Hand-over note after my visit to the fruit growers' cooperative.

They can't find enough pickers, and their crates, ladders and tools are all made for people. They want a battery-driven robot: a humanoid upper body with two arms and hands on a four-wheeled base, which picks one side of an alley at a time. We expect to sell 50 a year.

**Picking**
- Fruit hangs 1.0 to 1.8 m up and as far as 350 mm beyond the side of the cart.
- Arm reach is 740 mm. Each hand also has to carry a 5 kg basket by its handle.
- It lays the fruit in boxes on the cart. The decks must take 150 kg in all, since they'll haul goods too.

**Getting about**
- Width up to 1.05 m for the alleys, length up to 2.1 m for their trailer, height up to 2.1 m at the shed door. Empty mass up to 400 kg.
- 20 km/h on the farm track, 10° slopes when laden, and 50 mm ruts under one wheel.

**Power**
- The shed has 60 V and 24 V chargers. They want four hours between charges, at a mean draw of 270 W.

**Surroundings**
- Wet grass, mud and dust, and an unheated shed at -20 °C. Picking stops in rain.
- Branches catch on everything, so no loose cables outside.
- People work alongside. It mustn't crush anyone's hand as it moves.

**Upkeep**
- Their farm workshop has hand tools and a hoist. They want to get at the batteries and electrics without taking the upper body off.

**Money and making**
- Works cost should stay near 60,000 euro.
- We're a small machine and sheet-metal shop. Tooling for the whole product can't exceed 15,000 euro, and the largest plastic part we can have printed is 330 x 210 x 210 mm.

# The design

**Where the body stands**

The alley and the trailer set the plan. I take 18 x 7 inch tyres on a 750 mm track, which makes 750 + 175 = 925 mm over the tyres. The cart is 1880 mm long.

The torso can stand at one end or in the middle. At one end, both boxes lie on the same side of it, and the far one is too distant. In the middle, each box centre is 438 mm along the cart from the waist and 143 mm across, so 461 mm away. With the body leaning 45° and turned so that a shoulder points at the box, the middle of the box floor is 685 mm from that shoulder. With both boxes on one side, one behind the other, the second would be about 790 mm away, beyond the 740 mm arm. So the torso goes between the boxes.

I also move it 143 mm toward the crop. Upright and at shoulder height, the hand then reaches 420 mm beyond the tyres; from the centreline it would be 277 mm, and every deep fruit would need a lean or a turn of the waist. The price is poor reach on the other side, so the cart picks one side per pass.

The shoulder sits at 1458 mm. Fixed there, an upright body that faces the row has the deepest fruit at 1.8 m some 752 mm away. Fixed at 1.8 m, the robot would stand 2.2 m high and miss the shed door. A 500 mm lift solves both.

**The lift**

Body, arms and payload come to about 52 kg (an estimate), or 510 N. A trapezoidal screw would hold by itself, but at about 35 % efficiency it needs 1.16 N m from a 1.27 N m servo. A 20 x 5 ball screw at 88 % needs 0.46 N m, and the servo can push 1.4 kN. It doesn't hold itself, so there is a brake in the servo and a second one on the screw in case the belt breaks.

Two milled 6061 mast plates run on size 20 rails. The two carriages on each rail take up 150 mm, which with the stroke makes a 650 mm rail. The carriages' centres are only 76 mm apart, so any play shows at the shoulder about sixteen times over.

The lift table closes down on the column's head. I make that head a sheet-steel collar on springs. A trapped finger pushes it down, sensors drop the safety relay after 4 mm, and the lift should stand after 19 of the collar's 28 mm.

**Eighteen joints from one family**

Bought joint units at an assumed 2,500 euro each would take 45,000 of the 60,000 euro. So I buy the strain wave gears, frameless motors, bearings and brakes, and turn the housings here. Four sizes cover waist, arms and neck, and 900 modules a year justify drilling jigs. All are hollow, so power and CAN run inside the limbs. The wave generator is pressed on its aluminium shaft by 0.03 to 0.05 mm. Cooling by 40 °C takes 0.006 to 0.016 mm of that, so it still grips at -20 °C.

With an arm level and 5 kg hanging in hooked fingers, the load is 654 mm from the shoulder: 32 N m, plus about 14 for the arm itself. Size 20 gives 56 N m continuously. The elbow sees 49 N x 0.369 m = 18 N m plus about 4.4, so 22.5 N m against 21 continuous and 54 peak. Wrist 2 sees about 7.6 against 7 and 11. The next size up would thicken the arm, so baskets are to be carried lower, as set out below. With the load in the palm, wrist 2 sees about 5.6, inside its rating, but the elbow's 20.4 is too near 21 to count on until the arm is weighed. Leaning 45° with both arms out asks about 160 N m of the waist, which has 269.

The arm links are 7075, milled from the solid; the upper arm is a turned 6061 tube. Each finger has a self-locking worm gearmotor. At 0.8 N m and 42 mm, four hooked fingers hold 76 N. A fingertip presses with only about 8 N, which suits fruit but can't pinch 5 kg.

**Skins without moulds**

Injection moulds for the shells would use up the tooling money many times over. I have them sintered in PA12 and painted. The chest is 459 mm tall; in two lengths each would be 229 mm, too long for the 210 mm side of the chamber, so it is bonded from three. The tooling money goes into jigs, a few cutting dies and simple compression moulds for the rubber bellows at neck, shoulders, elbows and wrists.

**A frame that takes ruts**

The mass limit allows a welded S235 frame of 40 x 40 x 3 tube, which is cheap and can be repaired on a farm. The removable outer panels are 2 mm 5052 sheet, cut and folded here.

With 450 kg laden and half of it on the front axle, 2,200 N acts 320 mm ahead of the first cross member. The two front rails alone would see 69 MPa, and 208 MPa in a 3 g bump. That is too near the 235 MPa yield, so the hull and the wheel walls are welded to them as a deep box.

On four rigid wheels one would hang over a rut. Independent suspension adds arms, springs and joints. Instead the front axle swings ±5° about a central pin, which lets one wheel stand 65 mm above the other, and the tyres do the springing, with a polyurethane ring on each kingpin. The pin lies at the height of the tie rods, so swinging hardly steers.

The rear axle is a bought 3 kW differential unit, 22:1. Climbing 10° with 450 kg and 4 % rolling resistance takes 940 N, or 107 N m a wheel. A 12 N m motor would give 118, too little for soft grass, so I take one of 16 N m, which gives 118 x 16 / 12 = 157. It is about 4 kg heavier (an estimate) and still held to 3 kW for its 60 A breaker. At 5,400 rpm the cart does 21 km/h. Spring-applied callipers on the front wheels join the rear parking brake.

**Power, cables and access**

The 60 V 32 Ah pack feeds traction and lift, the 24 V 60 Ah pack everything else. Even if all 270 W came from the 24 V pack, its 1,440 Wh would last 5.3 hours. Both sit low in a steel tub ahead of the column, and the electrics are on a tray behind it. A bay floor and wheel walls keep mud out. Cables for the upper body hang in a loop beside the mast.

The hood and the deck meet at the column's middle. Each slides away from it and lifts off with the robot in place and its arms raised.

**Order of building**

Weld and coat the frame, then fit steering and axles. Build the lift on the bench and lower it in. Add batteries, tray, decks, collar and table. Run in each joint module before it goes into waist, neck or arm. Set the torso frame on the table, fit its equipment and close the shells of hip, chest and head. Build each arm on the bench, threading its cables on the way, hang it on its shoulder bracket and close its shells. The stop circuit is tested before the robot first moves.

**Against the brief**

- Width 925 mm of 1050; length 1880 and height 1856 mm lowered, each of 2100: met. At full lock the front wheels span about 1040; if laden tyres bulge past the rest, the lock must be cut.
- Mass: rated 300 kg. My piece-by-piece sum is nearer 328, so the first one gets weighed. Met either way, under 400.
- Reach 285 + 232 + 223 = 740 mm: met. Fruit at 1.8 m: met, 420 mm beyond the side. At 1.0 m: met with a 30° lean, 477 mm. Both are to the fingertips; a grip takes some 45 mm off, which leaves more than 350.
- 5 kg a hand: missed as a continuous load with the forearm level and the basket in the fingers; within peak torque for short carries. So the controller carries baskets with forearm and hand 45° below level: 22.5 x cos 45° = 15.9 N m at the elbow, 5.4 at wrist 2, inside 21 and 7. Whether they must also be carried level is still to be asked; that would need the next size up.
- Fruit into the boxes: met at their middles, 685 mm less the fruit's thickness against some 695 with a grip; not shown in their far corners. On the plain liner each far corner would be about 770 mm from the shoulder, 30 mm too far, so a foam pad of 130 x 90 mm, 40 mm thick, lies there and brings it to 735 mm. That is to the fingertips; a grip falls some 40 mm short, so the pad must be thicker unless the fruit's own size makes that up.
- 150 kg on the decks: not shown yet. With 328 kg empty, the front rails alone would see 221 MPa in the 3 g bump; the welded box that relieves them has still to be worked out, seams included. The 2 mm deck sheet and bumps are to be tested. The boxes hold only 19 litres each, so they need emptying often.
- 20 km/h: open. At 5,100 rpm the cart would reach it only on tyres that the load doesn't squash; at 5,400 rpm it still does with 12 mm off their rolling radius of 228 mm. How much the load takes off is to be tested; if it's more, tyres or gear ratio must change. 10° slope: met in torque. With 328 kg empty, firm ground asks 114 N m a wheel and soft grass with 8 % rolling resistance 135 N m; the axle gives 157. Only the rear wheels drive, so grip on wet grass is to be tested. 50 mm rut: met, as the axle allows 65 mm.
- Chargers: met in voltage, 60 and 24 V. The growers must say whether theirs have a LiFePO4 setting and keep to the socket's 20 A. The packs are LiFePO4, which mustn't be charged below 0 °C, so each is bought with a 150 W heating mat inside, which takes the charger's current until the cells are at 5 °C. From -20 °C the 22 kg pack needs about 22 x 1 kJ x 25 = 550 kJ, so a frozen shed adds an hour, and a little more for losses. Four hours: met if the mean draw is 270 W and the packs, cold and aged, still give the 1,080 Wh this takes; both are to be tested.
- Cold start and mud: to be tested.
- Crushed hands: the collar guards only the column's head, and is to be tested. Nothing is made to sense a hand caught under an arm: missed there. Arms and hands need pressure strips, clear of the grip, that trip the safety relay at more than a branch's push but before a hand is hurt, and arm and lift speeds that let them stop within the strips' give. That force and these speeds are still to be measured; picking will slow.
- No loose cables outside: missed. Thin leads run along the outside of fingers and thumbs, with a slack loop under the ball of each thumb. The brake leads cross the front wheel arches. The rear axle's cables would be open from below, so they run in hoses from the bay's floor to the motor. With 1.6 mm between its fingers, each hand needs a mitten rather than a glove, open at the back, which may dull the tactile pads; the brake leads need hoses or a sheet guard. The mitten's cut, and how hoses or guard follow the steering and the axle's swing, are still to be worked out.
- Access with the body in place: met, once the rubber mat round the column is peeled off the rear deck.
- Cost and tooling: not costed; both sums are needed before release. Our own joint modules, folded sheet and printed shells serve them. Print size: met; the largest pieces, the midriff's halves, are about 296 x 197 x 148 mm.

Other weak spots: the callipers hang 94 mm above the ground. Steering lock is only 22°, a turn of some 2.6 m radius, and the growers haven't yet said whether that fits. When wrist 1 bends past 10°, the controller limits wrist 2 to keep the hand off its cuff. The elbow bellows stretches by about 30 % at full bend and may tire, so it has to pass a bending test first. Tipping on a side slope with the lift up still has to be tried. Before that, the safe slopes with the lift up and with it down have to be worked out, arms out and front axle swinging. A tilt sensor must stop the cart beyond the one that applies, and keep a lowered lift down beyond the first.

The model that follows doesn't have the pressure strips, the mittens, the brake leads' hoses or guard, or the tilt sensor. It isn't released until it has them all, and the strips' force, the arm and lift speeds, the safe slopes and the sums for cost and tooling are settled.

design.py (build123d, millimetres) builds the pieces and their assembly, and ends with product, the parts list, where each made piece names the folder of its shop programs. Its other words: bodies: what moves as one, the first standing still; joins: how the copies of a body hold; joints: a tree, each at 0 in the pose drawn; stops: copies that meet at the end of a range; loops: pins that close a linkage; couples: gears, screws, belts and cables; rolls: how it runs on the floor; springs: their two ends; cables: drawn only; order: each copy with the way it comes from, and how far; show: about six seconds of the product at work; along: threaded on before the wire is fixed; bends: pressed aside as the other moves; carries: the load of its use; yearly: how many are made in a year; spec: the ratings, loads, sizes and flows of such a product; drives: what moves each axis; tools: tool points with their payload. Part 1 of 6:

FILE: design.py
"""Wheeled humanoid fruit picker: cart, screw lift, two-axis waist, two seven-axis arms with seven-axis hands, two-axis head."""
import math
from functools import cache
from types import SimpleNamespace as Sizes

from build123d import *


# ---------------------------------------------------------------- axes
TORSO_X, TORSO_Y = -143, 345  # the lift and waist axis; the torso faces -x
LIFT_STROKE, LIFT_TOP = 500, 872
TURN_Z, LEAN_Z = 1004, 1098
SHOULDER_Z, SHOULDER_Y = 1458, 218
UPPER_ARM, FOREARM, HAND_LENGTH = 285, 232, 223
ELBOW_Z = SHOULDER_Z - UPPER_ARM
WRIST_Z = ELBOW_Z - FOREARM
NECK_Z, NOD_Z = 1545, 1600
TYRE_D, TYRE_W, TRACK = 457, 175, 750  # 18 x 7 inch
AXLE_Z, FRONT_Y = TYRE_D / 2, -397
REAR_Y = 645

# ---------------------------------------------------------------- skins
# Rows: height, front, back, half width, fullness (2 is an ellipse)
HEAD = ((1576, -117, 68, 58, 2.1), (1601, -128, 76, 70, 2.1), (1643, -139, 84, 83, 2.2), (1686, -144, 93, 91, 2.2), (1729, -145, 99, 94, 2.2), (1774, -139, 95, 92, 2.2),
        (1796, -130, 87, 86, 2.2), (1819, -114, 72, 73, 2.1), (1838, -91, 51, 55, 2), (1851, -58, 21, 30, 2), (1856, -26, -10, 6, 2))
CHEST = ((LEAN_Z, -90, 88, 112, 3), (1154, -111, 97, 121, 2.8), (1197, -125, 107, 129, 2.6), (1239, -136, 114, 136, 2.5), (1282, -144, 120, 142, 2.5), (1324, -147, 123, 146, 2.5),
         (1367, -148, 126, 148, 2.5), (1409, -147, 125, 148, 2.6), (1452, -141, 121, 146, 2.7), (1494, -124, 108, 142, 2.7), (1516, -110, 95, 137, 2.7), (1535, -90, 77, 122, 2.6),
         (1548, -68, 62, 90, 2.3), (1555, -54, 54, 56, 2))
HIP = ((875, -102, 97, 122, 2.8), (899, -101, 96, 121, 2.8), (941, -97, 92, 117, 2.7), (984, -90, 86, 110, 2.6), (1021, -81, 78, 102, 2.5))
SHOULDER = ((1412.5, -48, 48, 50, 2.2), (1435, -50, 50, 52, 2.7), (SHOULDER_Z, -50.5, 50.5, 53, 2.9), (1486, -48, 48, 47, 2.8), (1502, -41, 41, 36, 2.6), (1512, -28, 28, 22, 2.3), (1517, -8, 8, 6, 2))
UPPER = ((ELBOW_Z + 11, -43, 43, 50, 3.2), (1230, -43, 43, 50, 3.2), (1275, -44, 44, 49, 2.7), (1325, -46, 46, 49, 2.3), (1375, -47.5, 47.5, 50, 2.2), (1411.5, -48, 48, 50, 2.2))
FORE = ((962, -42.5, 42.5, 42.5, 2), (1000, -42.5, 42.5, 42.5, 2), (1050, -42.5, 42.5, 43.5, 2.05), (1085, -43, 43, 47.5, 2.6), (1116, -43, 43, 50, 3.2), (ELBOW_Z - 20, -43, 43, 50, 3.2))
JAW = ((-135, 1575), (-120, 1584), (-58, 1615), (0, 1641), (58, 1658), (100, 1667))  # the helmet's lower edge, from the side
BELLY_R, BELLY_HALF = 83, 107
WALL, ARM_WALL = 2.5, 2

CLEAR = {2: 2.2, 2.5: 2.7, 3: 3.4, 4: 4.5, 5: 5.5, 6: 6.6, 8: 9, 10: 11, 16: 16.5}  # clearance drills
CAP_HEAD = {2: (3.8, 1.5), 2.5: (4.5, 2), 3: (5.5, 2.5), 4: (7, 3), 5: (8.5, 4), 6: (10, 5), 8: (13, 6), 10: (16, 8), 16: (24, 14)}  # ISO 4762: head, key
PITCH = {2: 0.4, 2.5: 0.45, 3: 0.5, 4: 0.7, 5: 0.8, 6: 1, 8: 1.25, 10: 1.5}
TAPPING = {2.2: (4.2, 1.8, 1.7), 2.9: (5.5, 2.4, 2.2)}  # screws for plastics: head, its height, pilot hole
RIVET_NUT = {5: (7, 12, 5.5), 6: (9, 14, 6.5)}  # hole, length, length of thread
PRESS, TIGHT, SLIP = 0.02, 0.01, 0.04  # interference of hubs and of thin bearing rings, and clearance of machined fits
UP, DOWN, FORE_WAY, AFT_WAY, LEFT, RIGHT = (0, 0, 1), (0, 0, -1), (-1, 0, 0), (1, 0, 0), (0, -1, 0), (0, 1, 0)  # as the torso sees them
CUT, KEEP = Mode.SUBTRACT, Mode.INTERSECT
ON_FLOOR = (Align.CENTER, Align.CENTER, Align.MIN)


# ---------------------------------------------------------------- features
def faired(rows, count):
    """Rows at even steps on curves that pass through the given ones without overshoot."""
    steps = [math.hypot(b[0] - a[0], max(abs(v - u) for u, v in zip(a[1:4], b[1:4]))) for a, b in zip(rows, rows[1:])]
    rates = [[(v - u) / h for u, v in zip(a, b)] for a, b, h in zip(rows, rows[1:], steps)]
    slopes = [rates[0], *([2 * p * q / (p + q) if p * q > 0 else 0 for p, q in zip(a, b)] for a, b in zip(rates, rates[1:])), rates[-1]]
    out = []
    for i in range(count):
        s, k = i * sum(steps) / (count - 1), 0
        while k < len(steps) - 1 and s > steps[k]:
            s, k = s - steps[k], k + 1
        t, h = s / steps[k], steps[k]
        out.append([(1 + 2 * t) * (1 - t) ** 2 * a + t * (1 - t) ** 2 * h * p + t * t * (3 - 2 * t) * b + t * t * (t - 1) * h * q
                    for a, b, p, q in zip(rows[k], rows[k + 1], slopes[k], slopes[k + 1])])
    return out


def oval(z, front, back, half, full, inner=None, points=28):
    """A closed, smooth section at height z; inner is its half width toward +y, where that differs."""
    ring = []
    for k in range(points):
        c, s = math.cos(2 * math.pi * (k + 2.5) / points), math.sin(2 * math.pi * (k + 2.5) / points)
        r = (abs(c) ** full + abs(s) ** full) ** (-1 / full)
        ring.append(Vector((front + back) / 2 + (back - front) / 2 * r * c, (inner if inner and s > 0 else half) * r * s, z))
    return Wire([Edge.make_spline(ring, periodic=True, parameters=list(range(points + 1)))])


@cache
def skin(rows, wall=0.0, domed=False, count=16):
    """The smooth body through the rows; with a wall, the room inside it, which runs past the open ends."""
    fine, out = faired(rows, count), []
    for k, (z, front, back, half, full) in enumerate(fine):
        a, b = fine[max(k - 1, 0)], fine[min(k + 1, count - 1)]
        flare = [way * (b[i] - a[i]) / (b[0] - a[0]) for i, way in ((1, -1), (2, 1), (3, 1))]
        rise = wall * math.sin(math.atan(sum(flare) / 3))
        f, r, w = (s * rise - wall * math.hypot(1, s) for s in flare)
        out.append([z + rise, front - f, back + r, half + w, full])
    with BuildPart() as body:
        add(Solid.make_loft([oval(*row) for row in out]))
        if wall > 0:
            ends = body.faces().filter_by(GeomType.PLANE).sort_by(Axis.Z)
            extrude(ends[0], 4, dir=(0, 0, -1))
            if not domed:
                extrude(ends[-1], 4, dir=(0, 0, 1))
    return body.part


def plane(axis, level):
    """A sketch plane square to an axis: (y, z) for x, (x, z) for y, (x, y) for z. An extrusion from it runs to +x, -y or +z."""
    return {"x": Plane.YZ.offset(level), "y": Plane.XZ.offset(-level), "z": Plane.XY.offset(level)}[axis]


def spot(axis, level, a=0, b=0):
    return Vector({"x": (level, a, b), "y": (a, level, b), "z": (a, b, level)}[axis])


def frame(origin, z_dir, x_dir):
    return Plane(origin, x_dir, z_dir).location


def circle(d, count, start=90, centre=(0, 0)):
    """A bolt circle."""
    turns = [math.radians(start + 360 * k / count) for k in range(count)]
    return [(centre[0] + d / 2 * math.cos(t), centre[1] + d / 2 * math.sin(t)) for t in turns]


def grid(first, second):
    return [(a, b) for a in first for b in second]


def both(size, middle=0):
    return middle - size, middle + size


def section(*corners):
    """Half section for a revolve about z; a corner is (diameter, z) or (diameter, z, chamfer)."""
    points, out = [Vector(c[0] / 2, c[1]) for c in corners], []
    for k, (corner, here) in enumerate(zip(corners, points)):
        ends = (points[k - 1], points[(k + 1) % len(points)])
        out += [here + (end - here).normalized() * corner[2] for end in ends] if len(corner) > 2 else [here]
    with BuildSketch(Plane.XZ) as half:
        outline(*out)
    return half.sketch


def outline(*points, mode=Mode.ADD):
    """A polygon in the open sketch, whichever way round its corners are listed."""
    points = [tuple(p)[:2] for p in points]
    area = sum(a[0] * b[1] - a[1] * b[0] for a, b in zip(points, points[1:] + points[:1]))
    return Polygon(*(points if area > 0 else points[::-1]), align=None, mode=mode)


def rounds(axis, start, end, d, spots=((0, 0),), mode=Mode.ADD):
    """Round bosses along an axis."""
    with BuildSketch(plane(axis, start)) as sketch:
        with Locations(*spots):
            Circle(d / 2)
    extrude(sketch.sketch, abs(end - start), dir=spot(axis, end - start).normalized(), mode=mode)


def holes(axis, mouth, end, d, spots=((0, 0),)):
    """Drilled holes; a tapped hole has its thread's major diameter."""
    rounds(axis, mouth, end, d, spots, CUT)


def block(axis, start, end, first, second, radius=0, mode=Mode.ADD):
    """A pad or pocket along an axis between two pairs of limits, with rounded corners."""
    with BuildSketch(plane(axis, start)) as sketch:
        with Locations((sum(first) / 2, sum(second) / 2)):
            sides = abs(first[1] - first[0]), abs(second[1] - second[0])
            RectangleRounded(*sides, radius) if radius else Rectangle(*sides)
    extrude(sketch.sketch, abs(end - start), dir=spot(axis, end - start).normalized(), mode=mode)


def counterbores(axis, mouth, end, screw, spots, depth=None):
    """Clearance holes with seats for socket cap screws."""
    holes(axis, mouth, end, CLEAR[screw], spots)
    holes(axis, mouth, mouth + math.copysign(depth or screw, end - mouth), CAP_HEAD[screw][0] + 0.5, spots)


def countersinks(axis, mouth, end, screw, spots):
    """Clearance holes with 90 degree seats for ISO 10642 screws."""
    holes(axis, mouth, end, CLEAR[screw], spots)
    with Locations(*[Plane(spot(axis, mouth, *p), z_dir=spot(axis, end - mouth)) for p in spots]):
        Cone(1.12 * screw, screw / 2, 0.62 * screw, align=ON_FLOOR, mode=CUT)


# ---------------------------------------------------------------- standard parts
def make_ring(bore, outside, width):
    """Bearing rings, washers, sleeves and magnet rings, standing on z = 0."""
    with BuildPart() as ring:
        revolve(section((bore, 0), (outside, 0), (outside, width), (bore, width)), Axis.Z)
    return ring.part


def make_rivet_nut(d):
    """Flush with the wall at z = 0. Its small sunk head and the collar that setting folds up aren't drawn"""
    hole, length, thread = RIVET_NUT[d]
    with BuildPart() as nut:
        revolve(section((d, -length), (hole, -length, 0.4), (hole, 0), (d + 0.6, 0), (d + 0.6, thread - length), (d, thread - length)), Axis.Z)
    return nut.part


def make_screw(kind, d, length):
    head, key = CAP_HEAD.get(d, (0, 0.6 * d))
    with BuildPart() as screw:
        tip = ((0, -length), (d, -length, 0.1 * d))
        if kind == "ISO4762":
            top = d
            revolve(section(*tip, (d, 0), (head, 0), (head, top, 0.1 * d), (0, top)), Axis.Z)
        elif kind == "ISO7380":
            top, key = 0.55 * d, {3: 2, 4: 2.5, 5: 3, 6: 4}[d]
            revolve(section(*tip, (d, 0), (1.9 * d, 0), (1.8 * d, 0.2 * d), (0.9 * d, top), (0, top)), Axis.Z)
        elif kind == "ISO10642":
            top, key = 0, {2: 1.3, 2.5: 1.5, 3: 2, 4: 2.5, 5: 3, 6: 4}[d]
            revolve(section(*tip, (d, -0.62 * d), (2.24 * d, 0), (0, 0)), Axis.Z)
        else:
            head, top, _ = TAPPING[d]
            revolve(section((0, -length), (0.2 * d, -length), (d, 0.8 * d - length), (d, 0), (head, 0), (head, top, 0.3 * d), (0, top)), Axis.Z)
        with BuildSketch(plane("z", top)):
            RegularPolygon(key / 2, 6, major_radius=False)
        extrude(amount=-0.42 * d, mode=CUT)
    return screw.part


def make_nut(d, flats, height, collar=0):
    with BuildPart() as nut:
        with BuildSketch():
            RegularPolygon(flats / 2, 6, major_radius=False)
        extrude(amount=height)
        if collar:
            rounds("z", height, height + collar, 0.9 * flats)
        holes("z", 0, height + collar, d)
    return nut.part


def make_pin(d, length, head=0):
    """A dowel from z = 0 up; with a head under z = 0, a grooved stud."""
    with BuildPart() as pin:
        revolve(section((0, 0), (d, 0), (d, length, 0.1 * d), (0, length)), Axis.Z)
        if head:
            revolve(section((0, 0), (head, 0), (head, -0.6 * d, 0.4 * d), (0, -0.6 * d)), Axis.Z)
    return pin.part


def make_foot(d, length):
    """A plain round from z = 0 down: a rubber pad or a threaded rod."""
    with BuildPart() as foot:
        rounds("z", 0, -length, d)
    return foot.part


def make_insert(d, length):
    with BuildPart() as insert:
        revolve(section((d, 0), (d + 1, 0), (d + 1, -length), (d, -length)), Axis.Z)
    return insert.part


def make_board(size, thickness, hole, spots):
    with BuildPart() as board:
        block("z", 0, thickness, both(size[0] / 2), both(size[1] / 2))
        holes("z", 0, thickness, hole, spots)
    return board.part


# ---------------------------------------------------------------- joint modules
# A module's origin is the middle of its output face; z runs back through gear, motor, brake, encoders and driver.
def joint_sizes(**given):
    """Stacks up a module from the catalogue sizes of its parts. Screw patterns are (thread, count, circle); poles: their number and outside diameter on the rotor's encoder ring.
    The gear's torques: rated for its life at 2000 rpm, the mean that it may carry for good, and the repeated peak."""
    j = Sizes(**given)
    j.cap_z = j.case[0] + 0.5
    j.housing_z = j.cap_z + j.cap
    j.roller_z = j.housing_z + CAP_SPIGOT
    j.roller_end = j.roller_z + j.roller[2]
    j.sleeve_d, j.seal_d = j.roller[0] + 2 * j.lip, j.roller[0] + 4 * j.lip
    j.spline_z = j.floor + j.cup
    j.gear_end = j.spline_z + j.spline_w
    j.split_z = j.gear_end - SPLINE_PILOT
    j.mount_z = j.gear_end + j.flange
    j.winding_z = j.gear_end + 0.8
    j.stack_z = j.winding_z + j.overhang
    j.stack_end = j.stack_z + j.stack
    j.wall_z = j.stack_end + j.overhang + 0.6
    j.brake_z = j.wall_z + j.wall
    j.encoder_z = j.brake_z + j.brake[1] + 0.3
    j.board_z = j.encoder_z + ENCODER_W + 1.4
    j.length = j.board_z + j.board[1] + j.room + COVER_WALL
    j.tube_d, j.journal_d = j.nose_bearing[0], j.rear_bearing[0]
    j.cable_d, j.wall_boss = j.tube_d - 2 * j.tube_wall, j.posts[2] + 2 * j.posts[0]
    j.out_spots = circle(j.out[2], j.out[1])
    j.mount_spots = circle(j.case[2], j.case[1], 180 / j.case[1])
    j.cap_spots = circle(j.case[2], j.cap_screws, 0)
    j.spline_spots = circle(j.spline[2], j.spline[1], 22.5)
    j.cup_spots = circle(j.boss[2], j.boss[1], 45)
    j.brake_spots = circle(j.posts[2], j.posts[1], 0 if j.posts[1] == 2 else 45)
    j.brake_screws, j.brake_bore = circle(j.posts[2], 2), j.journal_d - 1
    j.thread_end = j.roller_z - 2
    j.nut_end = j.thread_end - j.thread - 0.75
    j.lead_spots = [circle(j.motor - j.lead - 2.8, 1, turn)[0] for turn in (260, 270, 280)]
    return j


CAP_SPIGOT, SPLINE_PILOT, HUB_PILOT, ENCODER_W, COVER_WALL, LEAD_IN = 0.8, 1.5, 1.5, 1.5, 1.4, 0.3
OUTPUT_RING = Sizes(wall=2.25, width=2)  # the output's encoder ring
CAP_GAP, BOND = 0.15, 0.02  # the bearing cap stands clear of its housing; the play of a ring that is set in retaining compound
# At a friction of 0.15 the flexsplines' screws hold 20, 90, 150 and 1240 N m and the circular splines' 15, 116, 206 and 1080
J11 = joint_sizes(size=11, ratio=100, rated=5, mean=8.9, peak=11, gear_grams=(24, 9, 14), od=50, barrel=41, flange=3, cap=2.5, cap_screws=4, lip=2, floor=3.5, pilot=8,
                  roller=(30, 41, 5), pitch_d=27.6, cup=17.2, spline_d=40, spline_w=5, boss_d=17.5, boss_t=2.8, thread=0.5, dowel=(2, 5), lead=0.9,
                  motor=38, stack=6, overhang=3.5, air_d=24.5, rotor_bore=17, torque=0.1, wall=1.4, nose_d=13, wave_press=0.03, nose_bearing=(6, 10, 3), rear_bearing=(10, 15, 4), tube_wall=0.5,
                  brake=(30, 6.5, 0.12), poles=(20, 14), board=(37, 1.6), room=2.8, out=(3, 4, 22), case=(2, 4, 45.5), spline=(2, 4, 34.5), boss=(3, 6, 12), posts=(2, 2, 19))
J17 = joint_sizes(size=17, ratio=120, rated=24, mean=39, peak=54, gear_grams=(70, 30, 42), od=72, barrel=54, flange=4, cap=3, cap_screws=6, lip=2, floor=4.5, pilot=12,
                  roller=(50, 61, 5), pitch_d=43.2, cup=21.4, spline_d=60, spline_w=6.5, boss_d=27.2, boss_t=3.8, thread=0.75, dowel=(3, 8), lead=1.3,
                  motor=50, stack=8, overhang=4, air_d=35, rotor_bore=26, torque=0.25, wall=1.4, nose_d=19, wave_press=0.04, nose_bearing=(10, 15, 4), rear_bearing=(15, 21, 4), tube_wall=1,
                  brake=(44, 8, 0.5), poles=(20, 19), board=(50, 1.6), room=2.8, out=(4, 6, 40), case=(2.5, 6, 66.5), spline=(3, 8, 52.5), boss=(5, 6, 19), posts=(2.5, 2, 27))
J20 = joint_sizes(size=20, ratio=160, rated=52, mean=64, peak=120, gear_grams=(105, 45, 70), od=82, barrel=64, flange=4, cap=3, cap_screws=4, lip=2, floor=5, pilot=14,
                  roller=(60, 71, 5), pitch_d=50.8, cup=21.3, spline_d=70, spline_w=7.5, boss_d=32, boss_t=3.5, thread=0.75, dowel=(4, 10), lead=2.1,
                  motor=60, stack=10, overhang=4.5, air_d=43, rotor_bore=33, torque=0.5, wall=1.4, nose_d=21, wave_press=0.04, nose_bearing=(10, 15, 4), rear_bearing=(15, 21, 4), tube_wall=1,
                  brake=(44, 8, 0.5), poles=(20, 19), board=(60, 1.6), room=5.8, out=(4, 6, 42), case=(3, 8, 76.4), spline=(3, 12, 62), boss=(5, 8, 24), posts=(2.5, 2, 27))
J40 = joint_sizes(size=40, ratio=160, rated=294, mean=451, peak=647, gear_grams=(780, 240, 560), od=150, barrel=110, flange=8, cap=6, cap_screws=12, lip=4, floor=10, pilot=30,
                  roller=(110, 135, 12), pitch_d=101.6, cup=28.6, spline_d=135, spline_w=17, boss_d=64, boss_t=7, thread=1, dowel=(6, 16), lead=2.7,
                  motor=100, stack=15, overhang=6, air_d=75, rotor_bore=62, torque=2.4, wall=6, nose_d=34, wave_press=0.05, nose_bearing=(20, 27, 4), rear_bearing=(30, 42, 7), tube_wall=1,
                  brake=(80, 19, 3), poles=(40, 32), board=(100, 1.6), room=12, out=(8, 8, 84), case=(4, 12, 142.5), spline=(6, 8, 120), boss=(10, 8, 48), posts=(4, 4, 54))
DRIVER_PLUGS = {37: (-14, 1.2, (7.5, 9.5)), 50: (-21.5, 4.8, (13.5, 13)), 60: (-25.5, 6, (19, 9)), 100: (-44.5, 8.8, (25, 30.5))}  # by board: the row and pitch of the motor's pads, and the brake's plug
LEAD_HOLE_D = {60: 2.15, 100: 2.9}  # by board: for motor leads of 1.5 and 2.5 mm2
LEAD_HOLES = {board: grid([k * pitch for k in (-1, 0, 1)], [row]) for board, (row, pitch, _) in DRIVER_PLUGS.items() if board in LEAD_HOLE_D}


def make_gear_housing(j):
    """Seats the crossed roller bearing at the front and the circular spline at the rear."""
    web_d, seat_end = j.pitch_d + 2, j.roller_end + j.lip + 0.5
    with BuildPart() as housing:
        revolve(section((j.od, j.housing_z, LEAD_IN), (j.od, j.split_z, LEAD_IN), (j.spline_d + SLIP, j.split_z, LEAD_IN), (j.spline_d + SLIP, j.spline_z), (web_d, j.spline_z), (web_d, seat_end),
                        (j.seal_d, seat_end), (j.seal_d, j.roller_end), (j.roller[1], j.roller_end), (j.roller[1], j.housing_z, LEAD_IN)), Axis.Z)
        holes("z", j.housing_z, j.housing_z + 3.5 * j.case[0], j.case[0], j.cap_spots)
        holes("z", j.split_z, j.split_z - 4.5 * j.case[0], j.case[0], j.mount_spots)
        holes("z", j.spline_z, seat_end, j.spline[0], j.spline_spots)
    return housing.part


def make_bearing_cap(j):
    """Clamps the crossed roller bearing's outer ring and carries the lip seal."""
    with BuildPart() as cap:
        revolve(section((j.seal_d, j.cap_z, LEAD_IN), (j.od, j.cap_z, LEAD_IN), (j.od, j.housing_z - CAP_GAP), (j.roller[1] - SLIP, j.housing_z - CAP_GAP),
                        (j.roller[1] - SLIP, j.roller_z, LEAD_IN), (j.seal_d, j.roller_z)), Axis.Z)
        holes("z", j.cap_z, j.housing_z, CLEAR[j.case[0]], j.cap_spots)
    return cap.part


def make_lip_seal(j):
    """Its lip is drawn an eighth of the section into the sleeve."""
    width = j.cap - 0.4
    with BuildPart() as seal:
        revolve(section((j.sleeve_d + 0.6, 0), (j.seal_d + 0.1, 0), (j.seal_d + 0.1, width), (j.sleeve_d + 0.6, width), (j.sleeve_d - j.lip / 4, 0.7 * width)), Axis.Z)
    return seal.part


def dowel_spot(j, turn=0):
    """The dowel on an output's bolt circle, half way between two screws."""
    return circle(j.out[2], 1, 90 + 180 / j.out[1] + turn)


def make_output_hub(j):
    """A cup round the flexspline, with a pilot, a dowel and a bolt circle for the next link, and a fine thread for the seal sleeve."""
    end, room_d = j.roller_end + j.lip - 0.5, j.pitch_d + (0.8 if j.size < 17 else 2.8)
    with BuildPart() as hub:
        revolve(section((j.cable_d, -HUB_PILOT), (j.pilot - SLIP, -HUB_PILOT, LEAD_IN), (j.pilot - SLIP, 0), (j.roller[0], 0, LEAD_IN), (j.roller[0], j.thread_end), (j.roller[0] + PRESS, j.thread_end + 0.5),
                        (j.roller[0] + PRESS, j.roller_end), (j.sleeve_d, j.roller_end), (j.sleeve_d, end), (room_d, end, LEAD_IN), (room_d, j.floor), (j.tube_d, j.floor), (j.tube_d, 0), (j.cable_d, 0)), Axis.Z)
        holes("z", 0, j.floor, j.out[0], j.out_spots)
        holes("z", 0, j.floor, j.dowel[0] - PRESS, dowel_spot(j))
        holes("z", 0, j.floor, j.boss[0], j.cup_spots)
    return hub.part


def make_seal_sleeve(j, bore=None):
    """A ring nut that clamps the crossed roller bearing's inner ring. It is centred on the bearing's seat and turned by a collet; the lip seal runs on it."""
    bore, register = bore or j.roller[0], j.roller[0] + PRESS + SLIP
    with BuildPart() as sleeve:
        revolve(section((bore, 0.3), (j.sleeve_d, 0.3, LEAD_IN), (j.sleeve_d, j.roller_z), (register, j.roller_z, LEAD_IN), (register, j.nut_end), (bore, j.nut_end)), Axis.Z)
    return sleeve.part


def make_cable_tube(j):
    """Turns with the output, shields the cables from the rotor and carries the output's encoder ring."""
    with BuildPart() as tube:
        rounds("z", 0, j.board_z + j.board[1] + 0.3 + OUTPUT_RING.width, j.tube_d - BOND)
        holes("z", 0, j.length, j.cable_d)
    return tube.part


def make_rotor_shaft(j):
    """The wave generator's fit grips down to -20 C. It closes the nose bearing's seat under it, which is bored larger by as much."""
    nose, shoulder, bore = j.spline_z + 0.3, j.gear_end - 0.3, j.tube_d + (1.5 if j.size < 17 else 2.5)
    seat = j.nose_bearing[1] + BOND + j.wave_press
    with BuildPart() as shaft:
        revolve(section((j.nose_d, nose, LEAD_IN), (j.nose_d, shoulder), (j.rotor_bore + 2, shoulder), (j.rotor_bore + 2, j.stack_z), (j.rotor_bore - SLIP, j.stack_z), (j.rotor_bore - SLIP, j.stack_end, LEAD_IN),
                        (j.journal_d + 1.6, j.stack_end), (j.journal_d + 1.6, j.stack_end + 0.6), (j.journal_d + TIGHT, j.stack_end + 0.6), (j.journal_d + TIGHT, j.brake_z + 0.4, 0.2), (j.brake_bore, j.brake_z + 0.4),
                        (j.brake_bore, j.encoder_z + ENCODER_W, LEAD_IN), (bore, j.encoder_z + ENCODER_W), (bore, nose + j.nose_bearing[2]), (seat, nose + j.nose_bearing[2]), (seat, nose, LEAD_IN)), Axis.Z)
    return shaft.part


def make_motor_housing(j):
    """Centred on the circular spline; its barrel locates the link and its end wall holds the rear bearing and the brake."""
    boss_z, bearing_d = j.stack_end + 0.6, j.rear_bearing[1] + BOND
    spigot_d = j.barrel - 2 * COVER_WALL - 0.3
    with BuildPart() as housing:
        revolve(section((j.od, j.split_z, LEAD_IN), (j.od, j.mount_z, LEAD_IN), (j.barrel - SLIP, j.mount_z), (j.barrel - SLIP, j.brake_z - 0.6, LEAD_IN), (spigot_d, j.brake_z - 0.6), (spigot_d, j.brake_z),
                        (bearing_d - 2, j.brake_z), (bearing_d - 2, boss_z + j.rear_bearing[2]), (bearing_d, boss_z + j.rear_bearing[2]), (bearing_d, boss_z, LEAD_IN),
                        (j.motor - 2, boss_z), (j.motor - 2, j.stack_end), (j.motor + 0.05, j.stack_end), (j.motor + 0.05, j.gear_end + 0.2), (j.spline_d + SLIP, j.gear_end + 0.2),
                        (j.spline_d + SLIP, j.split_z, LEAD_IN)), Axis.Z)
        revolve(section((j.wall_boss, boss_z), (j.motor - 2, boss_z), (j.motor - 2, j.wall_z), (j.wall_boss, j.wall_z)), Axis.Z, mode=CUT)  # room for the end winding
        holes("z", j.mount_z, j.split_z, CLEAR[j.case[0]], j.mount_spots)
        holes("z", j.brake_z, boss_z, j.posts[0], j.brake_spots + j.brake_screws)
        holes("z", j.brake_z, j.wall_z, j.lead + 0.3, j.lead_spots)  # the motor's leads
    return housing.part


def make_driver_cover(j):
    inside, board_top = j.length - COVER_WALL, j.board_z + j.board[1]
    with BuildPart() as cover:
        revolve(section((j.barrel - 0.3, j.brake_z - 0.5), (j.barrel - 0.3, j.length, 1), (0, j.length), (0, inside), (j.barrel - 2 * COVER_WALL, inside), (j.barrel - 2 * COVER_WALL, j.brake_z - 0.5)), Axis.Z)
        rounds("z", inside, board_top, 2.24 * j.posts[0] + 0.4, j.brake_spots)
        countersinks("z", j.length, board_top, j.posts[0], j.brake_spots)
        block("z", j.length, board_top + 0.2, both(j.tube_d / 2), (-j.tube_d / 2, j.barrel), 2, CUT)  # cable way from the plugs to the tube
        if j is J20:
            block("z", j.length, board_top, both(14), (22, j.barrel), 2, CUT)  # for two XT30 plugs
    return cover.part


def make_driver_board(j):
    with BuildPart() as board:
        rounds("z", 0, j.board[1], j.board[0])
        holes("z", 0, j.board[1], j.tube_d + 1)
        holes("z", 0, j.board[1], j.posts[0] + 0.2, j.brake_spots)
        if j.board[0] in LEAD_HOLES:
            holes("z", 0, j.board[1], LEAD_HOLE_D[j.board[0]], LEAD_HOLES[j.board[0]])
    return board.part


def make_circular_spline(j):
    with BuildPart() as ring:
        revolve(section((j.pitch_d + 0.1, j.spline_z), (j.spline_d, j.spline_z, 0.5), (j.spline_d, j.gear_end, 0.4), (j.pitch_d + 0.1, j.gear_end)), Axis.Z)
        counterbores("z", j.gear_end, j.spline_z, j.spline[0], j.spline_spots)
    return ring.part


def make_flexspline(j):
    cup_d, foot = j.pitch_d - 0.3, j.floor + 0.8
    with BuildPart() as cup:
        revolve(section((j.tube_d + SLIP, j.floor), (j.boss_d, j.floor), (j.boss_d, foot), (cup_d, foot, 1), (cup_d, j.gear_end), (cup_d - 1, j.gear_end), (cup_d - 1, foot + 0.5, 0.7),
                        (j.boss_d, foot + 0.5), (j.boss_d, j.floor + j.boss_t), (j.tube_d + SLIP, j.floor + j.boss_t)), Axis.Z)
        holes("z", j.floor, j.floor + j.boss_t, CLEAR[j.boss[0]], j.cup_spots)
    return cup.part


def make_stator(j):
    coil_d, bore, end = j.motor - 3.2, j.air_d + 1, j.stack_end + j.overhang
    with BuildPart() as stator:
        revolve(section((bore, j.winding_z), (coil_d, j.winding_z), (coil_d, j.stack_z), (j.motor, j.stack_z), (j.motor, j.stack_end, 0.3), (coil_d, j.stack_end), (coil_d, end), (bore, end),
                        (j.air_d, j.stack_end), (j.air_d, j.stack_z)), Axis.Z)
    return stator.part


def make_brake_body(j):
    """Coil, springs, armature and counter plate, with pillars for the driver board."""
    d, width, _ = j.brake
    bore, slot_d = j.journal_d + 3, j.posts[2] - j.posts[0] - 1
    with BuildPart() as body:
        revolve(section((bore, 0), (d, 0, 1.5), (d, width), (bore, width), (bore, 3), (slot_d, 3), (slot_d, 1.2), (bore, 1.2)), Axis.Z)
        rounds("z", width, j.board_z - j.brake_z, j.posts[0] + 2, j.brake_spots)
        holes("z", 0, j.board_z - j.brake_z, CLEAR[j.posts[0]], j.brake_spots)
        countersinks("z", width, 0, j.posts[0], j.brake_screws)
    return body.part


def make_brake_disc(j):
    bore, hub_d, disc_d = j.brake_bore + BOND, j.journal_d + 2, j.posts[2] - j.posts[0] - 1.6
    with BuildPart() as disc:
        revolve(section((bore, 0.4), (hub_d, 0.4), (hub_d, 1.35), (disc_d, 1.35), (disc_d, 2.85), (hub_d, 2.85), (hub_d, j.brake[1] + 0.3), (bore, j.brake[1] + 0.3)), Axis.Z)
    return disc.part


def through_holes(axis, mouth, end, screw, spots):
    holes(axis, mouth, end, CLEAR[screw], spots)


def output_seat(j, axis, face, back, turns, sunk=counterbores):
    """What a link needs on a module's output: a pilot bore, a cable way, the screw holes, and the dowel's hole at each of the turns."""
    holes(axis, face, face + math.copysign(HUB_PILOT + 0.3, back - face), j.pilot)
    holes(axis, face, back, j.cable_d + 0.5)
    sunk(axis, back, face, j.out[0], j.out_spots)
    holes(axis, face, back, j.dowel[0] + BOND, [p for turn in turns for p in dowel_spot(j, turn)])


def housing_seat(j, axis, face, back, centre=(0, 0)):
    """What a link needs on a module's housing: a bore for the barrel and the screw holes."""
    holes(axis, face, back, j.barrel + SLIP, [centre])
    with Locations(Plane(spot(axis, face, *centre), z_dir=spot(axis, back - face))):
        Cone((j.barrel + SLIP) / 2 + LEAD_IN, (j.barrel + SLIP) / 2 - LEAD_IN, 2 * LEAD_IN, align=ON_FLOOR, mode=CUT)
    holes(axis, back, face, CLEAR[j.case[0]], [(a + centre[0], b + centre[1]) for a, b in j.mount_spots])


# ---------------------------------------------------------------- links of waist, torso, neck and arms
# A yoke holds one module's housing in a ring square to x and stands on another module's output. Ring: its two faces; foot: its two faces below the ring's axis; neck: half its width; root: its fillet; dowel: the turns of its holes
WAIST_YOKE = Sizes(holds=J40, stands=J40, ring=(9.6, 22.6), foot=(LEAN_Z - TURN_Z - 10, LEAN_Z - TURN_Z), neck=39, root=5.5, dowel=[135])
SHOULDER_YOKE = Sizes(holds=J20, stands=J17, ring=(4.8, 13.2), foot=(45, 51), neck=28, root=3.3, dowel=[120])
ELBOW_YOKE = Sizes(holds=J17, stands=J17, ring=(4.8, 13.2), foot=(66, 74), neck=18, root=3.3, dowel=[120])
NECK_YOKE = Sizes(holds=J11, stands=J11, ring=(3.2, 7.8), foot=(NOD_Z - NECK_Z - 6.5, NOD_Z - NECK_Z), neck=15, root=3.3, dowel=[90])
PITCH_Y = 144  # the shoulder pitch output, from the torso's middle
BRACKET_T, BRACKET_FOOT, BRACKET_W, BRACKET_GROOVE, BRACKET_WAY = 12, 11, 44, (10, 3), 57
ROLL_X, ELBOW_X = SHOULDER_YOKE.ring[0] - J20.mount_z, ELBOW_YOKE.ring[0] - J17.mount_z  # output faces
TWIST_Z = SHOULDER_Z - SHOULDER_YOKE.foot[1]
ARM_TUBE = Sizes(j=J17, length=TWIST_Z - J17.mount_z - ELBOW_Z - ELBOW_YOKE.foot[1], od=60, flange=5, floor=8)
WAIST_RING_D, WAIST_RING_T, WAIST_FLAT, WAIST_POSTS = 176, 10, 80, circle(162, 6)
WAIST_POST_H = TURN_Z - J40.mount_z - WAIST_RING_T - LIFT_TOP
ELBOW_PLATE, ELBOW_RIB, ELBOW_ROOT, FORE_TWIST_DROP, FORE_RING = 5.5, 7, 7.5, 105, 11
FORE_TWIST_Z = ELBOW_Z - FORE_TWIST_DROP
FRAME_RING, FRAME_GROOVE, FRAME_SCREW_WAY = 10, 13, 5.8  # the forearm frame: its ring's thickness, the groove in its back, and the way for its foot's screws
BELT_PITCH, WRIST_TEETH, WRIST_SPAN = 5, (22, 26), 87.4  # HTD 295-5M belt
WRIST_DRIVE_Z, PULLEY_Y, PULLEY_W = WRIST_Z + WRIST_SPAN, NECK_YOKE.ring[0] - J11.mount_z, 8
CHEEK_Y, CHEEK_T, CHEEK_W, CHEEK_LIP, CHEEK_SCREWS = 34, 4, 16, 3, [(0, 47), (0, 56)]
GIMBAL_T, TRUNNION_D, TRUNNION_BUSH, BELT_TAKE_UP = 9, 5, (7, 5), 1.2
WRIST_X, HAND_PLATE, HAND_FOOT, HAND_BOLTS = -GIMBAL_T / 2 - J11.mount_z, 4.5, (45, 50), circle(31.5, 4, 45)
HAND_PILOT, HAND_PEG = 20, (4, 15.75)
SHOULDER_SHELL_SCREWS, UPPER_SHELL_SCREWS, FORE_SHELL_SCREWS = grid([0], both(37)), grid([0], (1268, 1320)), grid([0], (-60, -71))
LEAN_Y = WAIST_YOKE.ring[0] - J40.mount_z
SPINE_T, SPINE_NECK, SPINE_HALF, IDLER_Y, IDLER = 10, 32, 55, WAIST_YOKE.ring[1] + 4.6, (110, 126, 8)
MOUNT_HALF, MOUNT_T, SHELF_T = 52, 10, 8
MOUNT_Y, SHELF_Z, COLLAR_Z = PITCH_Y - J20.mount_z, SHOULDER_Z - MOUNT_HALF, SHOULDER_Z + MOUNT_HALF
SPINE_TOP, COLLAR_T = SHELF_Z - SHELF_T - LEAN_Z, NECK_Z - J11.mount_z - COLLAR_Z
SPINE_MIDDLES = (LEAN_Y - SPINE_T / 2, IDLER_Y + SPINE_T / 2)
EDGE_SCREWS, RACK_SCREWS = both(36), (160, 270)
MOUNT_SCREWS = grid(EDGE_SCREWS, both(MOUNT_Y - MOUNT_T / 2))
NOD_Y, HEAD_PLATE, HEAD_SHELF = NECK_YOKE.ring[0] - J11.mount_z, 6, (116, 124)  # the shelf's faces above the nod axis
CAMERA_SCREWS, SHELF_SCREWS, HEAD_SHELL_SCREWS = grid([-80], both(25)), grid((-30, 10), [NOD_Y - HEAD_PLATE / 2]), grid(both(22), [NOD_Z + sum(HEAD_SHELF) / 2])
HEAD_SHELF_X = (-94, 40)


def eye_d(j):
    """The outside of a link's eye on a module's output."""
    return j.out[2] + CAP_HEAD[j.out[0]][0] + 4


def yoke_body(y, drop=0):
    with BuildSketch(plane("x", y.ring[0])) as ring:
        Circle(y.holds.od / 2)
        with Locations((0, (drop - y.foot[0]) / 2)):
            Rectangle(2 * y.neck, y.foot[0] + drop)
        fillet(ring.vertices().filter_by(lambda v: abs(abs(v.X) - y.neck) < 0.01 and abs(math.hypot(v.X, v.Y) - y.holds.od / 2) < 0.01), 6)
        with Locations((0, y.root / 2 - y.foot[0])):
            Rectangle(2 * (y.neck + y.root), y.root)
        with Locations(*grid(both(y.neck + y.root), [y.root - y.foot[0]])):
            Circle(y.root, mode=CUT)
    extrude(ring.sketch, y.ring[1] - y.ring[0])
    rounds("z", -y.foot[0], -y.foot[1], max(eye_d(y.stands), math.ceil(2 * math.hypot(y.neck + y.root, y.ring[1]))))
    housing_seat(y.holds, "x", *y.ring)
    output_seat(y.stands, "z", -y.foot[1], -y.foot[0], y.dowel, through_holes)
    if y is SHOULDER_YOKE or y is WAIST_YOKE:  # cables leave under the module
        block("z", -y.foot[0], -y.foot[1], both(y.stands.cable_d / 2 - 1), both(y.stands.out[2] / 2 - 1.3 * y.stands.out[0]), y.stands.cable_d / 2 - 1.5, CUT)


def make_yoke(y):
    with BuildPart() as yoke:
        yoke_body(y)
        if y is SHOULDER_YOKE:
            holes("x", y.ring[1], y.ring[0], 3, SHOULDER_SHELL_SCREWS)
        if y is WAIST_YOKE:
            for side in (-1, 1):
                holes("y", side * J40.od / 2, side * (J40.od / 2 - 14), 4, [(sum(y.ring) / 2, 0)])  # for the belly shells
    return yoke.part


def make_waist_ring():
    with BuildPart() as ring:
        rounds("z", 0, WAIST_RING_T, WAIST_RING_D)
        housing_seat(J40, "z", WAIST_RING_T, 0)
        holes("z", WAIST_RING_T, 0, CLEAR[6], WAIST_POSTS)
        block("z", 0, WAIST_RING_T, both(WAIST_FLAT), both(WAIST_RING_D), mode=KEEP)
        for side in (-1, 1):
            holes("x", side * WAIST_FLAT, side * (WAIST_FLAT - 12), 4, [(0, WAIST_RING_T / 2)])  # for the hip shells
    return ring.part


def make_waist_post():
    with BuildPart() as post:
        revolve(section((CLEAR[6], 0), (20, 0, 3), (20, WAIST_POST_H, 3), (CLEAR[6], WAIST_POST_H)), Axis.Z)
    return post.part


def make_spine_plate(driven):
    """One stands on the lean output; the other runs on a bearing round the motor's barrel."""
    with BuildPart() as plate:
        with BuildSketch() as side:
            Circle(eye_d(J40) / 2 if driven else IDLER[1] / 2 + 6)
            outline((-SPINE_NECK, 0), (SPINE_NECK, 0), (SPINE_NECK, 95), (SPINE_HALF, 140), (SPINE_HALF, SPINE_TOP), (-SPINE_HALF, SPINE_TOP), (-SPINE_HALF, 140), (-SPINE_NECK, 95))
            fillet(side.vertices().filter_by(lambda v: 20 < v.Y < 150), 15)
        extrude(amount=SPINE_T)
        for window in ((135, 195), (210, 270)):
            block("z", 0, SPINE_T, both(30), window, 12, CUT)
        if driven:
            output_seat(J40, "z", 0, SPINE_T, [135], through_holes)
        else:
            holes("z", SPINE_T, SPINE_T - IDLER[2], IDLER[1] - PRESS)
            holes("z", SPINE_T, 0, IDLER[1] - 4)
        holes("y", SPINE_TOP, SPINE_TOP - 16, 5, grid(EDGE_SCREWS, [SPINE_T / 2]))
        holes("x", SPINE_HALF, SPINE_HALF - 12, 4, grid(RACK_SCREWS, [SPINE_T / 2]))
    return plate.part


def make_torso_shelf():
    with BuildPart() as shelf:
        block("z", 0, SHELF_T, both(MOUNT_HALF), both(MOUNT_Y + 3), 6)
        block("z", 0, SHELF_T, both(30), (-44, 18), 12, CUT)  # cables
        counterbores("z", SHELF_T, 0, 5, grid(EDGE_SCREWS, SPINE_MIDDLES))
        holes("z", SHELF_T, 0, CLEAR[5], MOUNT_SCREWS)
    return shelf.part


def make_shoulder_mount():
    with BuildPart() as mount:
        block("z", 0, MOUNT_T, both(45), both(MOUNT_HALF), 3)
        housing_seat(J20, "z", MOUNT_T, 0)
        for side in (-1, 1):
            holes("y", side * MOUNT_HALF, side * (MOUNT_HALF - 17), 5, grid(EDGE_SCREWS, [MOUNT_T / 2]))
    return mount.part


def make_collar_plate():
    with BuildPart() as plate:
        block("z", 0, COLLAR_T, both(45), both(MOUNT_Y + 3), 6)
        housing_seat(J11, "z", COLLAR_T, 0)
        for side in (-1, 1):
            block("z", 0, COLLAR_T, both(27), (side * 38, side * 88), 12, CUT)
        holes("z", COLLAR_T, 0, CLEAR[5], MOUNT_SCREWS)
    return plate.part


def make_head_post():
    with BuildPart() as post:
        with BuildSketch() as side:
            Circle(eye_d(J11) / 2)
            outline((-10, 0), (10, 0), (10, 40), (18, HEAD_SHELF[0] - 20), (18, HEAD_SHELF[0]), (-38, HEAD_SHELF[0]), (-38, HEAD_SHELF[0] - 20), (-10, 40))
            fillet(side.vertices().filter_by(lambda v: 5 < v.Y < HEAD_SHELF[0] - 5), 10)
        extrude(amount=HEAD_PLATE)
        output_seat(J11, "z", 0, HEAD_PLATE, [90])
        holes("y", HEAD_SHELF[0], HEAD_SHELF[0] - 11, 3, [(x, HEAD_PLATE / 2) for x, _ in SHELF_SCREWS])
    return post.part


def make_camera_shelf():
    thick = HEAD_SHELF[1] - HEAD_SHELF[0]
    with BuildPart() as shelf:
        block("z", 0, thick, HEAD_SHELF_X, both(36), 8)
        block("z", 0, thick, (-60, 22), (-20, 26), 12, CUT)
        holes("z", thick, 0, CLEAR[3], SHELF_SCREWS)
        holes("z", thick, 0, CLEAR[4], CAMERA_SCREWS)
        holes("x", HEAD_SHELF_X[1], HEAD_SHELF_X[1] - 11, 3, [(y, thick / 2) for y, _ in HEAD_SHELL_SCREWS])
    return shelf.part


def make_shoulder_bracket():
    """From the pitch output to the roll output; the origin is the shoulder's centre, the torso lies at +y."""
    face, back, (width, depth) = SHOULDER_Y - PITCH_Y, ROLL_X - BRACKET_T, BRACKET_GROOVE
    with BuildPart() as bracket:
        with BuildSketch(plane("x", ROLL_X - BRACKET_T)) as arm:
            Circle(eye_d(J20) / 2)
            with Locations((face / 2, 0)):
                Rectangle(face, BRACKET_W)
            fillet(arm.vertices().filter_by(lambda v: 5 < v.X < 30), 10)
        extrude(amount=BRACKET_T)
        with BuildSketch(plane("y", face)) as foot:
            Circle(eye_d(J20) / 2)
            with Locations((ROLL_X / 2, 0)):
                Rectangle(-ROLL_X, BRACKET_W)
            fillet(foot.vertices().filter_by(lambda v: -30 < v.X < -5), 8)
        extrude(amount=BRACKET_FOOT)
        output_seat(J20, "x", ROLL_X, back, [0, 180])  # one dowel hole for each side of the robot
        output_seat(J20, "y", face, face - BRACKET_FOOT, [120, 300], countersinks)
        block("x", back, back + depth, (-width / 2, BRACKET_WAY + width / 2), both(width / 2), 4, CUT)  # the cables lie in this groove, so that the leg stays one section
        holes("x", back, ROLL_X, width - 1, [(BRACKET_WAY, 0)])
    return bracket.part


def make_upper_arm_tube():
    """Takes the twist module's barrel; its floor repeats that module's output face. z = 0 is the floor's underside."""
    t = ARM_TUBE
    with BuildPart() as tube:
        revolve(section((t.j.cable_d + 0.5, -HUB_PILOT), (t.j.pilot - SLIP, -HUB_PILOT, LEAD_IN), (t.j.pilot - SLIP, 0), (t.od, 0, 1), (t.od, t.length - t.flange), (t.j.od, t.length - t.flange, LEAD_IN),
                        (t.j.od, t.length, LEAD_IN), (t.j.barrel + SLIP, t.length, 0.5), (t.j.barrel + SLIP, t.length - 40), (50, t.length - 40), (50, t.floor), (t.j.cable_d + 0.5, t.floor)), Axis.Z)
        holes("z", 0, t.floor, t.j.out[0], t.j.out_spots)
        holes("z", 0, t.floor, t.j.dowel[0] - PRESS, dowel_spot(t.j))
        holes("z", t.length, t.length - t.flange, CLEAR[t.j.case[0]], t.j.mount_spots)
        holes("x", t.od / 2, 20, 3, [(y, z - ELBOW_Z - ELBOW_YOKE.foot[1]) for y, z in UPPER_SHELL_SCREWS])
    return tube.part


def make_elbow_link():
    """From the elbow's output to a ring round the forearm twist module; the origin is the elbow's centre."""
    back, under, rim = ELBOW_X - ELBOW_PLATE, J11.mount_z - FORE_TWIST_DROP, J11.od / 2
    top = under + FORE_RING
    with BuildPart() as link:
        with BuildSketch(plane("x", back)) as arm:
            Circle(eye_d(J17) / 2)
            outline((25, 0), (-25, 0), (-13, -49), (-13, under), (13, under), (13, -49))
            fillet(arm.vertices().filter_by(lambda v: -60 < v.Y < -5), 10)
        extrude(amount=ELBOW_PLATE + ELBOW_RIB)
        holes("x", ELBOW_X, ELBOW_X + ELBOW_RIB, J17.od + 1.6)  # clears the elbow module
        with BuildSketch(plane("z", under)) as ring:
            Circle(rim)
            outline((back, 13), (-rim, rim), (0, rim), (0, -rim), (-rim, -rim), (back, -13))
            fillet(ring.vertices().filter_by(lambda v: abs(v.X + rim) < 0.01), 10)
        extrude(amount=FORE_RING + ELBOW_ROOT)
        block("x", ELBOW_X + ELBOW_RIB, rim, both(rim), (top, top + ELBOW_ROOT), mode=CUT)
        for side in (-1, 1):  # the leg's root fillets
            block("x", back, rim, (side * 13, side * 2 * rim), (top, top + 2 * ELBOW_ROOT + 0.5), ELBOW_ROOT, CUT)
        output_seat(J17, "x", ELBOW_X, back, [0], countersinks)
        housing_seat(J11, "z", under, top)
        holes("x", back, ELBOW_X + ELBOW_RIB, 3, FORE_SHELL_SCREWS)
    return link.part


FOREARM_FRAME = Sizes(holds=J11, stands=J11, ring=(NECK_YOKE.ring[0], NECK_YOKE.ring[0] + FRAME_RING), foot=(FORE_TWIST_Z - WRIST_DRIVE_Z - 6.5, FORE_TWIST_Z - WRIST_DRIVE_Z), neck=NECK_YOKE.neck, root=NECK_YOKE.root, dowel=NECK_YOKE.dowel)

def make_forearm_frame():
    """A yoke for the wrist 1 module, with a cross bar for the two wrist cheeks. It hangs upside down."""
    bar = (WRIST_SPAN - 60, WRIST_SPAN - 42)
    with BuildPart() as link:
        yoke_body(FOREARM_FRAME, bar[1])
        block("x", *both(CHEEK_Y + CHEEK_LIP), both(CHEEK_W / 2 + CHEEK_LIP), bar)
        holes("z", bar[1], bar[0], FRAME_SCREW_WAY, grid(both(J11.out[2] / 2), [0]))  # two of the foot's screws go in through these
        block("x", FOREARM_FRAME.ring[1], NECK_YOKE.ring[1], both(FRAME_GROOVE / 2), (-FOREARM_FRAME.foot[0], bar[0]), FOREARM_FRAME.root, CUT)  # and one of them along this groove
        for side in (-1, 1):
            block("x", side * CHEEK_Y, side * (CHEEK_Y + CHEEK_LIP), both((CHEEK_W + SLIP) / 2), bar, mode=CUT)  # the lips of this guide take the cheek's moment
            holes("x", side * CHEEK_Y, side * (CHEEK_Y - 10), 4, [(y, WRIST_SPAN - z) for y, z in CHEEK_SCREWS])
    return link.part


def make_wrist_cheek():
    with BuildPart() as cheek:
        block("z", 0, CHEEK_T, both(CHEEK_W / 2), (-CHEEK_W / 2, 30), 7)
        block("z", 0, CHEEK_T, both(CHEEK_W / 2), (0, 62), 2)
        holes("z", 0, CHEEK_T, TRUNNION_BUSH[0])
        with BuildSketch():
            with Locations(*CHEEK_SCREWS):
                SlotCenterToCenter(BELT_TAKE_UP, 4.2, rotation=90)  # the cheeks slide to tension the belt, both against one setting gauge
        extrude(amount=CHEEK_T, mode=CUT)
    return cheek.part


def make_wrist_gimbal():
    """A ring round the wrist 2 module, with a square trunnion at each side; one of them drives through the pulley."""
    reach = CHEEK_Y - 0.5
    with BuildPart() as gimbal:
        with BuildSketch(plane("z", -GIMBAL_T / 2)) as ring:
            Circle(J11.od / 2)
            Rectangle(GIMBAL_T, 2 * reach)
            fillet(ring.vertices().filter_by(lambda v: 20 < abs(v.Y) < 26), 1.5)
        extrude(amount=GIMBAL_T)
        housing_seat(J11, "z", -GIMBAL_T / 2, GIMBAL_T / 2)
        for side in (-1, 1):
            holes("y", side * reach, side * (reach - 10), TRUNNION_D - PRESS)
    return gimbal.part


def pulley_d(teeth):
    """Outside diameter of an HTD 5M pulley."""
    return round(teeth * BELT_PITCH / math.pi - 1.14, 2)


def pulley_teeth(teeth, start, end):
    with BuildSketch(plane("z", start)) as wheel:
        Circle(pulley_d(teeth) / 2)
        with PolarLocations(pulley_d(teeth) / 2 + 0.5, teeth):
            SlotCenterToCenter(2, 3.3, mode=CUT)
    extrude(wheel.sketch, end - start)


def make_wrist_drive_pulley():
    with BuildPart() as pulley:
        pulley_teeth(WRIST_TEETH[0], 0, PULLEY_W)
        rounds("z", 0, 1, pulley_d(WRIST_TEETH[0]) + 4)  # belt flange
        output_seat(J11, "z", 0, PULLEY_W, [270])
    return pulley.part


def make_wrist_pulley():
    with BuildPart() as pulley:
        pulley_teeth(WRIST_TEETH[1], 0.6, PULLEY_W)
        rounds("z", PULLEY_W - 0.7, PULLEY_W, pulley_d(WRIST_TEETH[1]) + 2.5)  # guides the belt's outer edge, as the drive pulley's flange does the inner
        block("z", 0, PULLEY_W, both((GIMBAL_T - PRESS) / 2), both((GIMBAL_T - PRESS) / 2), mode=CUT)
    return pulley.part


def make_belt(teeth, span, width):
    """The belt's back, round a pulley at the origin and one at y = span; its teeth aren't drawn"""
    with BuildPart() as belt:
        with BuildSketch():
            for grow, mode in ((1.5, Mode.ADD), (0.02, CUT)):
                near, far = (pulley_d(n) / 2 + grow for n in teeth)
                rise = (near - far) / span
                run = math.sqrt(1 - rise * rise)
                with BuildLine():
                    a = ThreePointArc((-near * run, near * rise), (0, -near), (near * run, near * rise))
                    b = ThreePointArc((far * run, span + far * rise), (0, span + far), (-far * run, span + far * rise))
                    Line(a @ 1, b @ 0)
                    Line(b @ 1, a @ 0)
                make_face(mode=mode)
        extrude(amount=width)
    return belt.part


# ---------------------------------------------------------------- hands: the left one about its wrist centre, palm toward +y
PALM = ((-128, -45.5, 45.5, 17, 6), (-108, -45, 45, 18, 5), (-80, -43, 43, 21, 3.5), (-HAND_FOOT[1], -39, 39, 24, 3))
HAND_BACK = ((-158, -56, 56, 20.5, 4), (-128, -54, 54, 21, 4), (-80, -47, 47, 23, 3.6), (-HAND_FOOT[1], -42, 42, 25, 3.2))
BACK_PLATE, BACK_Y, BACK_SCREWS, BACK_TONGUE = ((-33, -58.5), (33, -58.5), (45, -155), (-45, -155)), -15, [(0, -135)], (14, 2.5, 3)
KNUCKLE_Y, KNUCKLE_Z, KNUCKLES, PROXIMAL, FINGER_R = 3, -137, (-33, -11, 11, 33), 42, 8.5
DISTAL, PAD_AT = HAND_LENGTH + KNUCKLE_Z - PROXIMAL, (5.5, -27)
LINK_ROOT, LINK_KNEES, LINK_HORN, LINK_PIN, LINK_T = (4.5, 4.5), ((5.8, -2), (-5, -32)), (-4.5, 4.5), 3, 1.5  # the crossed link: its pin and its bends from the knuckle, its other pin from the middle joint
LINK_TIP = (LINK_HORN[0], LINK_HORN[1] - PROXIMAL)
# A gearmotor's frame: the shaft lies along z, the motor along +y and the worm toward -x; the lever on the shaft points to -y and closes toward +x
GEARBOX = Sizes(x=(-16, 9), y=(-9, 20), half=6, screw=15, leads=4.5)
MICRO_MOTOR, MICRO_SHAFT, MICRO_SQUARE = Sizes(d=16, x=-6, end=48), 6, 4
LEVER_IN, LEVER_T, LEVER_CLEAR, SOCKET_MOUTH, SOCKET_WALL = 8.2, 2, 9.6, 9, 2.3  # a lever plate lies on each end of the shaft, and two screws draw both against the sintered link
LEVER_OUT, LINK_X = LEVER_IN + LEVER_T, (GEARBOX.half + LEVER_IN) / 2
KNUCKLE_SCREWS, FINGER_SCREWS, THUMB_SCREWS = grid(KNUCKLES, [KNUCKLE_Z + GEARBOX.screw]), [(-4.8, -13.5), (5.2, -27)], grid([5.2], (-13, -21))
THUMB_TURN, THUMB_X, THUMB_Z, THUMB_LINK, THUMB_PAD = (-12, 33, -69), -47, -100, 62, (6, 38)
THUMB_SPLAY, THUMB_LEAD, THUMB_LOOP = 12, 25, 40  # at rest the thumb leans away from the index finger; where a lead leaves its link; the reach of its slack loop
HAND_BOARD, HAND_BOARD_AT, HAND_BOARD_SCREWS = (60, 34), (-12, -86), grid(both(26.5), [0])
HAND_BUS_PLUG, HAND_PLUGS = (5, 11.5), [*grid((-18, -6, 6, 18), [4]), *grid((-14, 0, 14), [12])]  # on the board; under it: four fingers, then the thumb
CUFF_SEAT, CUFF_SEAT_H = (-41, 41, 25.5, 3), 7
THUMB_WAY, PAD_WAYS, PAD_WAY_Y = (-20, -85), [x - math.copysign(8.8, x) for x in KNUCKLES], 12.2  # for the leads of the thumb and of the tactile pads
MARKERS, MARKER_D, MARKER_T, MARKER_Y = grid(both(15), [-146]), 12, 2, -18.6


def make_hand_yoke():
    back = WRIST_X - HAND_PLATE
    with BuildPart() as yoke:
        with BuildSketch(plane("x", back)) as arm:
            Circle(eye_d(J11) / 2)
            with Locations((0, -HAND_FOOT[1] / 2)):
                Rectangle(26, HAND_FOOT[1])
            fillet(arm.vertices().filter_by(lambda v: -20 < v.Y < -2), 8)
        extrude(amount=HAND_PLATE)
        block("x", WRIST_X, WRIST_X + 4, both(13), (-HAND_FOOT[0], -28))
        with BuildSketch(plane("z", -HAND_FOOT[1])) as foot:
            Circle(21)
            with Locations((back / 2, 0)):
                Rectangle(-back, 26)
            fillet(foot.vertices().filter_by(lambda v: -20 < v.X < -5), 6)
        extrude(amount=HAND_FOOT[1] - HAND_FOOT[0])
        output_seat(J11, "x", WRIST_X, back, [0], countersinks)
        holes("x", WRIST_X, back, J11.pilot)
        holes("z", -HAND_FOOT[0], -HAND_FOOT[1], CLEAR[4], HAND_BOLTS)
        holes("z", -HAND_FOOT[0], -HAND_FOOT[1], HAND_PILOT)
        holes("z", -HAND_FOOT[0], -HAND_FOOT[1], HAND_PEG[0] + 0.2, [(HAND_PEG[1], 0)])
    return yoke.part


def handed(part, side):
    """The left piece, or its mirror image for the right."""
    with BuildPart() as piece:
        add(part if side < 0 else part.mirror(Plane.XZ))
    return piece.part


def back_plate_outline(grow):
    with BuildSketch(plane("y", BACK_Y)) as sketch:
        outline(*BACK_PLATE)
        fillet(sketch.vertices(), 9)
        offset(amount=grow)
    return sketch.sketch


def finger_frame(x=0, y=0, z=0):
    return frame((x, y, z), AFT_WAY, RIGHT)


def motor_socket(channel, start=0):
    """The room for a gearmotor that is pushed in along its length, with a channel for its lead."""
    (back, face), shoulder = GEARBOX.x, GEARBOX.y[1]
    with BuildPart() as room:
        block("y", start, shoulder, (back - 0.3, face), both(GEARBOX.half + 0.15))
        rounds("y", start, MICRO_MOTOR.end + 0.5, MICRO_MOTOR.d + 0.4, [(MICRO_MOTOR.x, 0)])
        block("y", shoulder, channel, (0, GEARBOX.leads + 2), both(3.5))
    return room.part
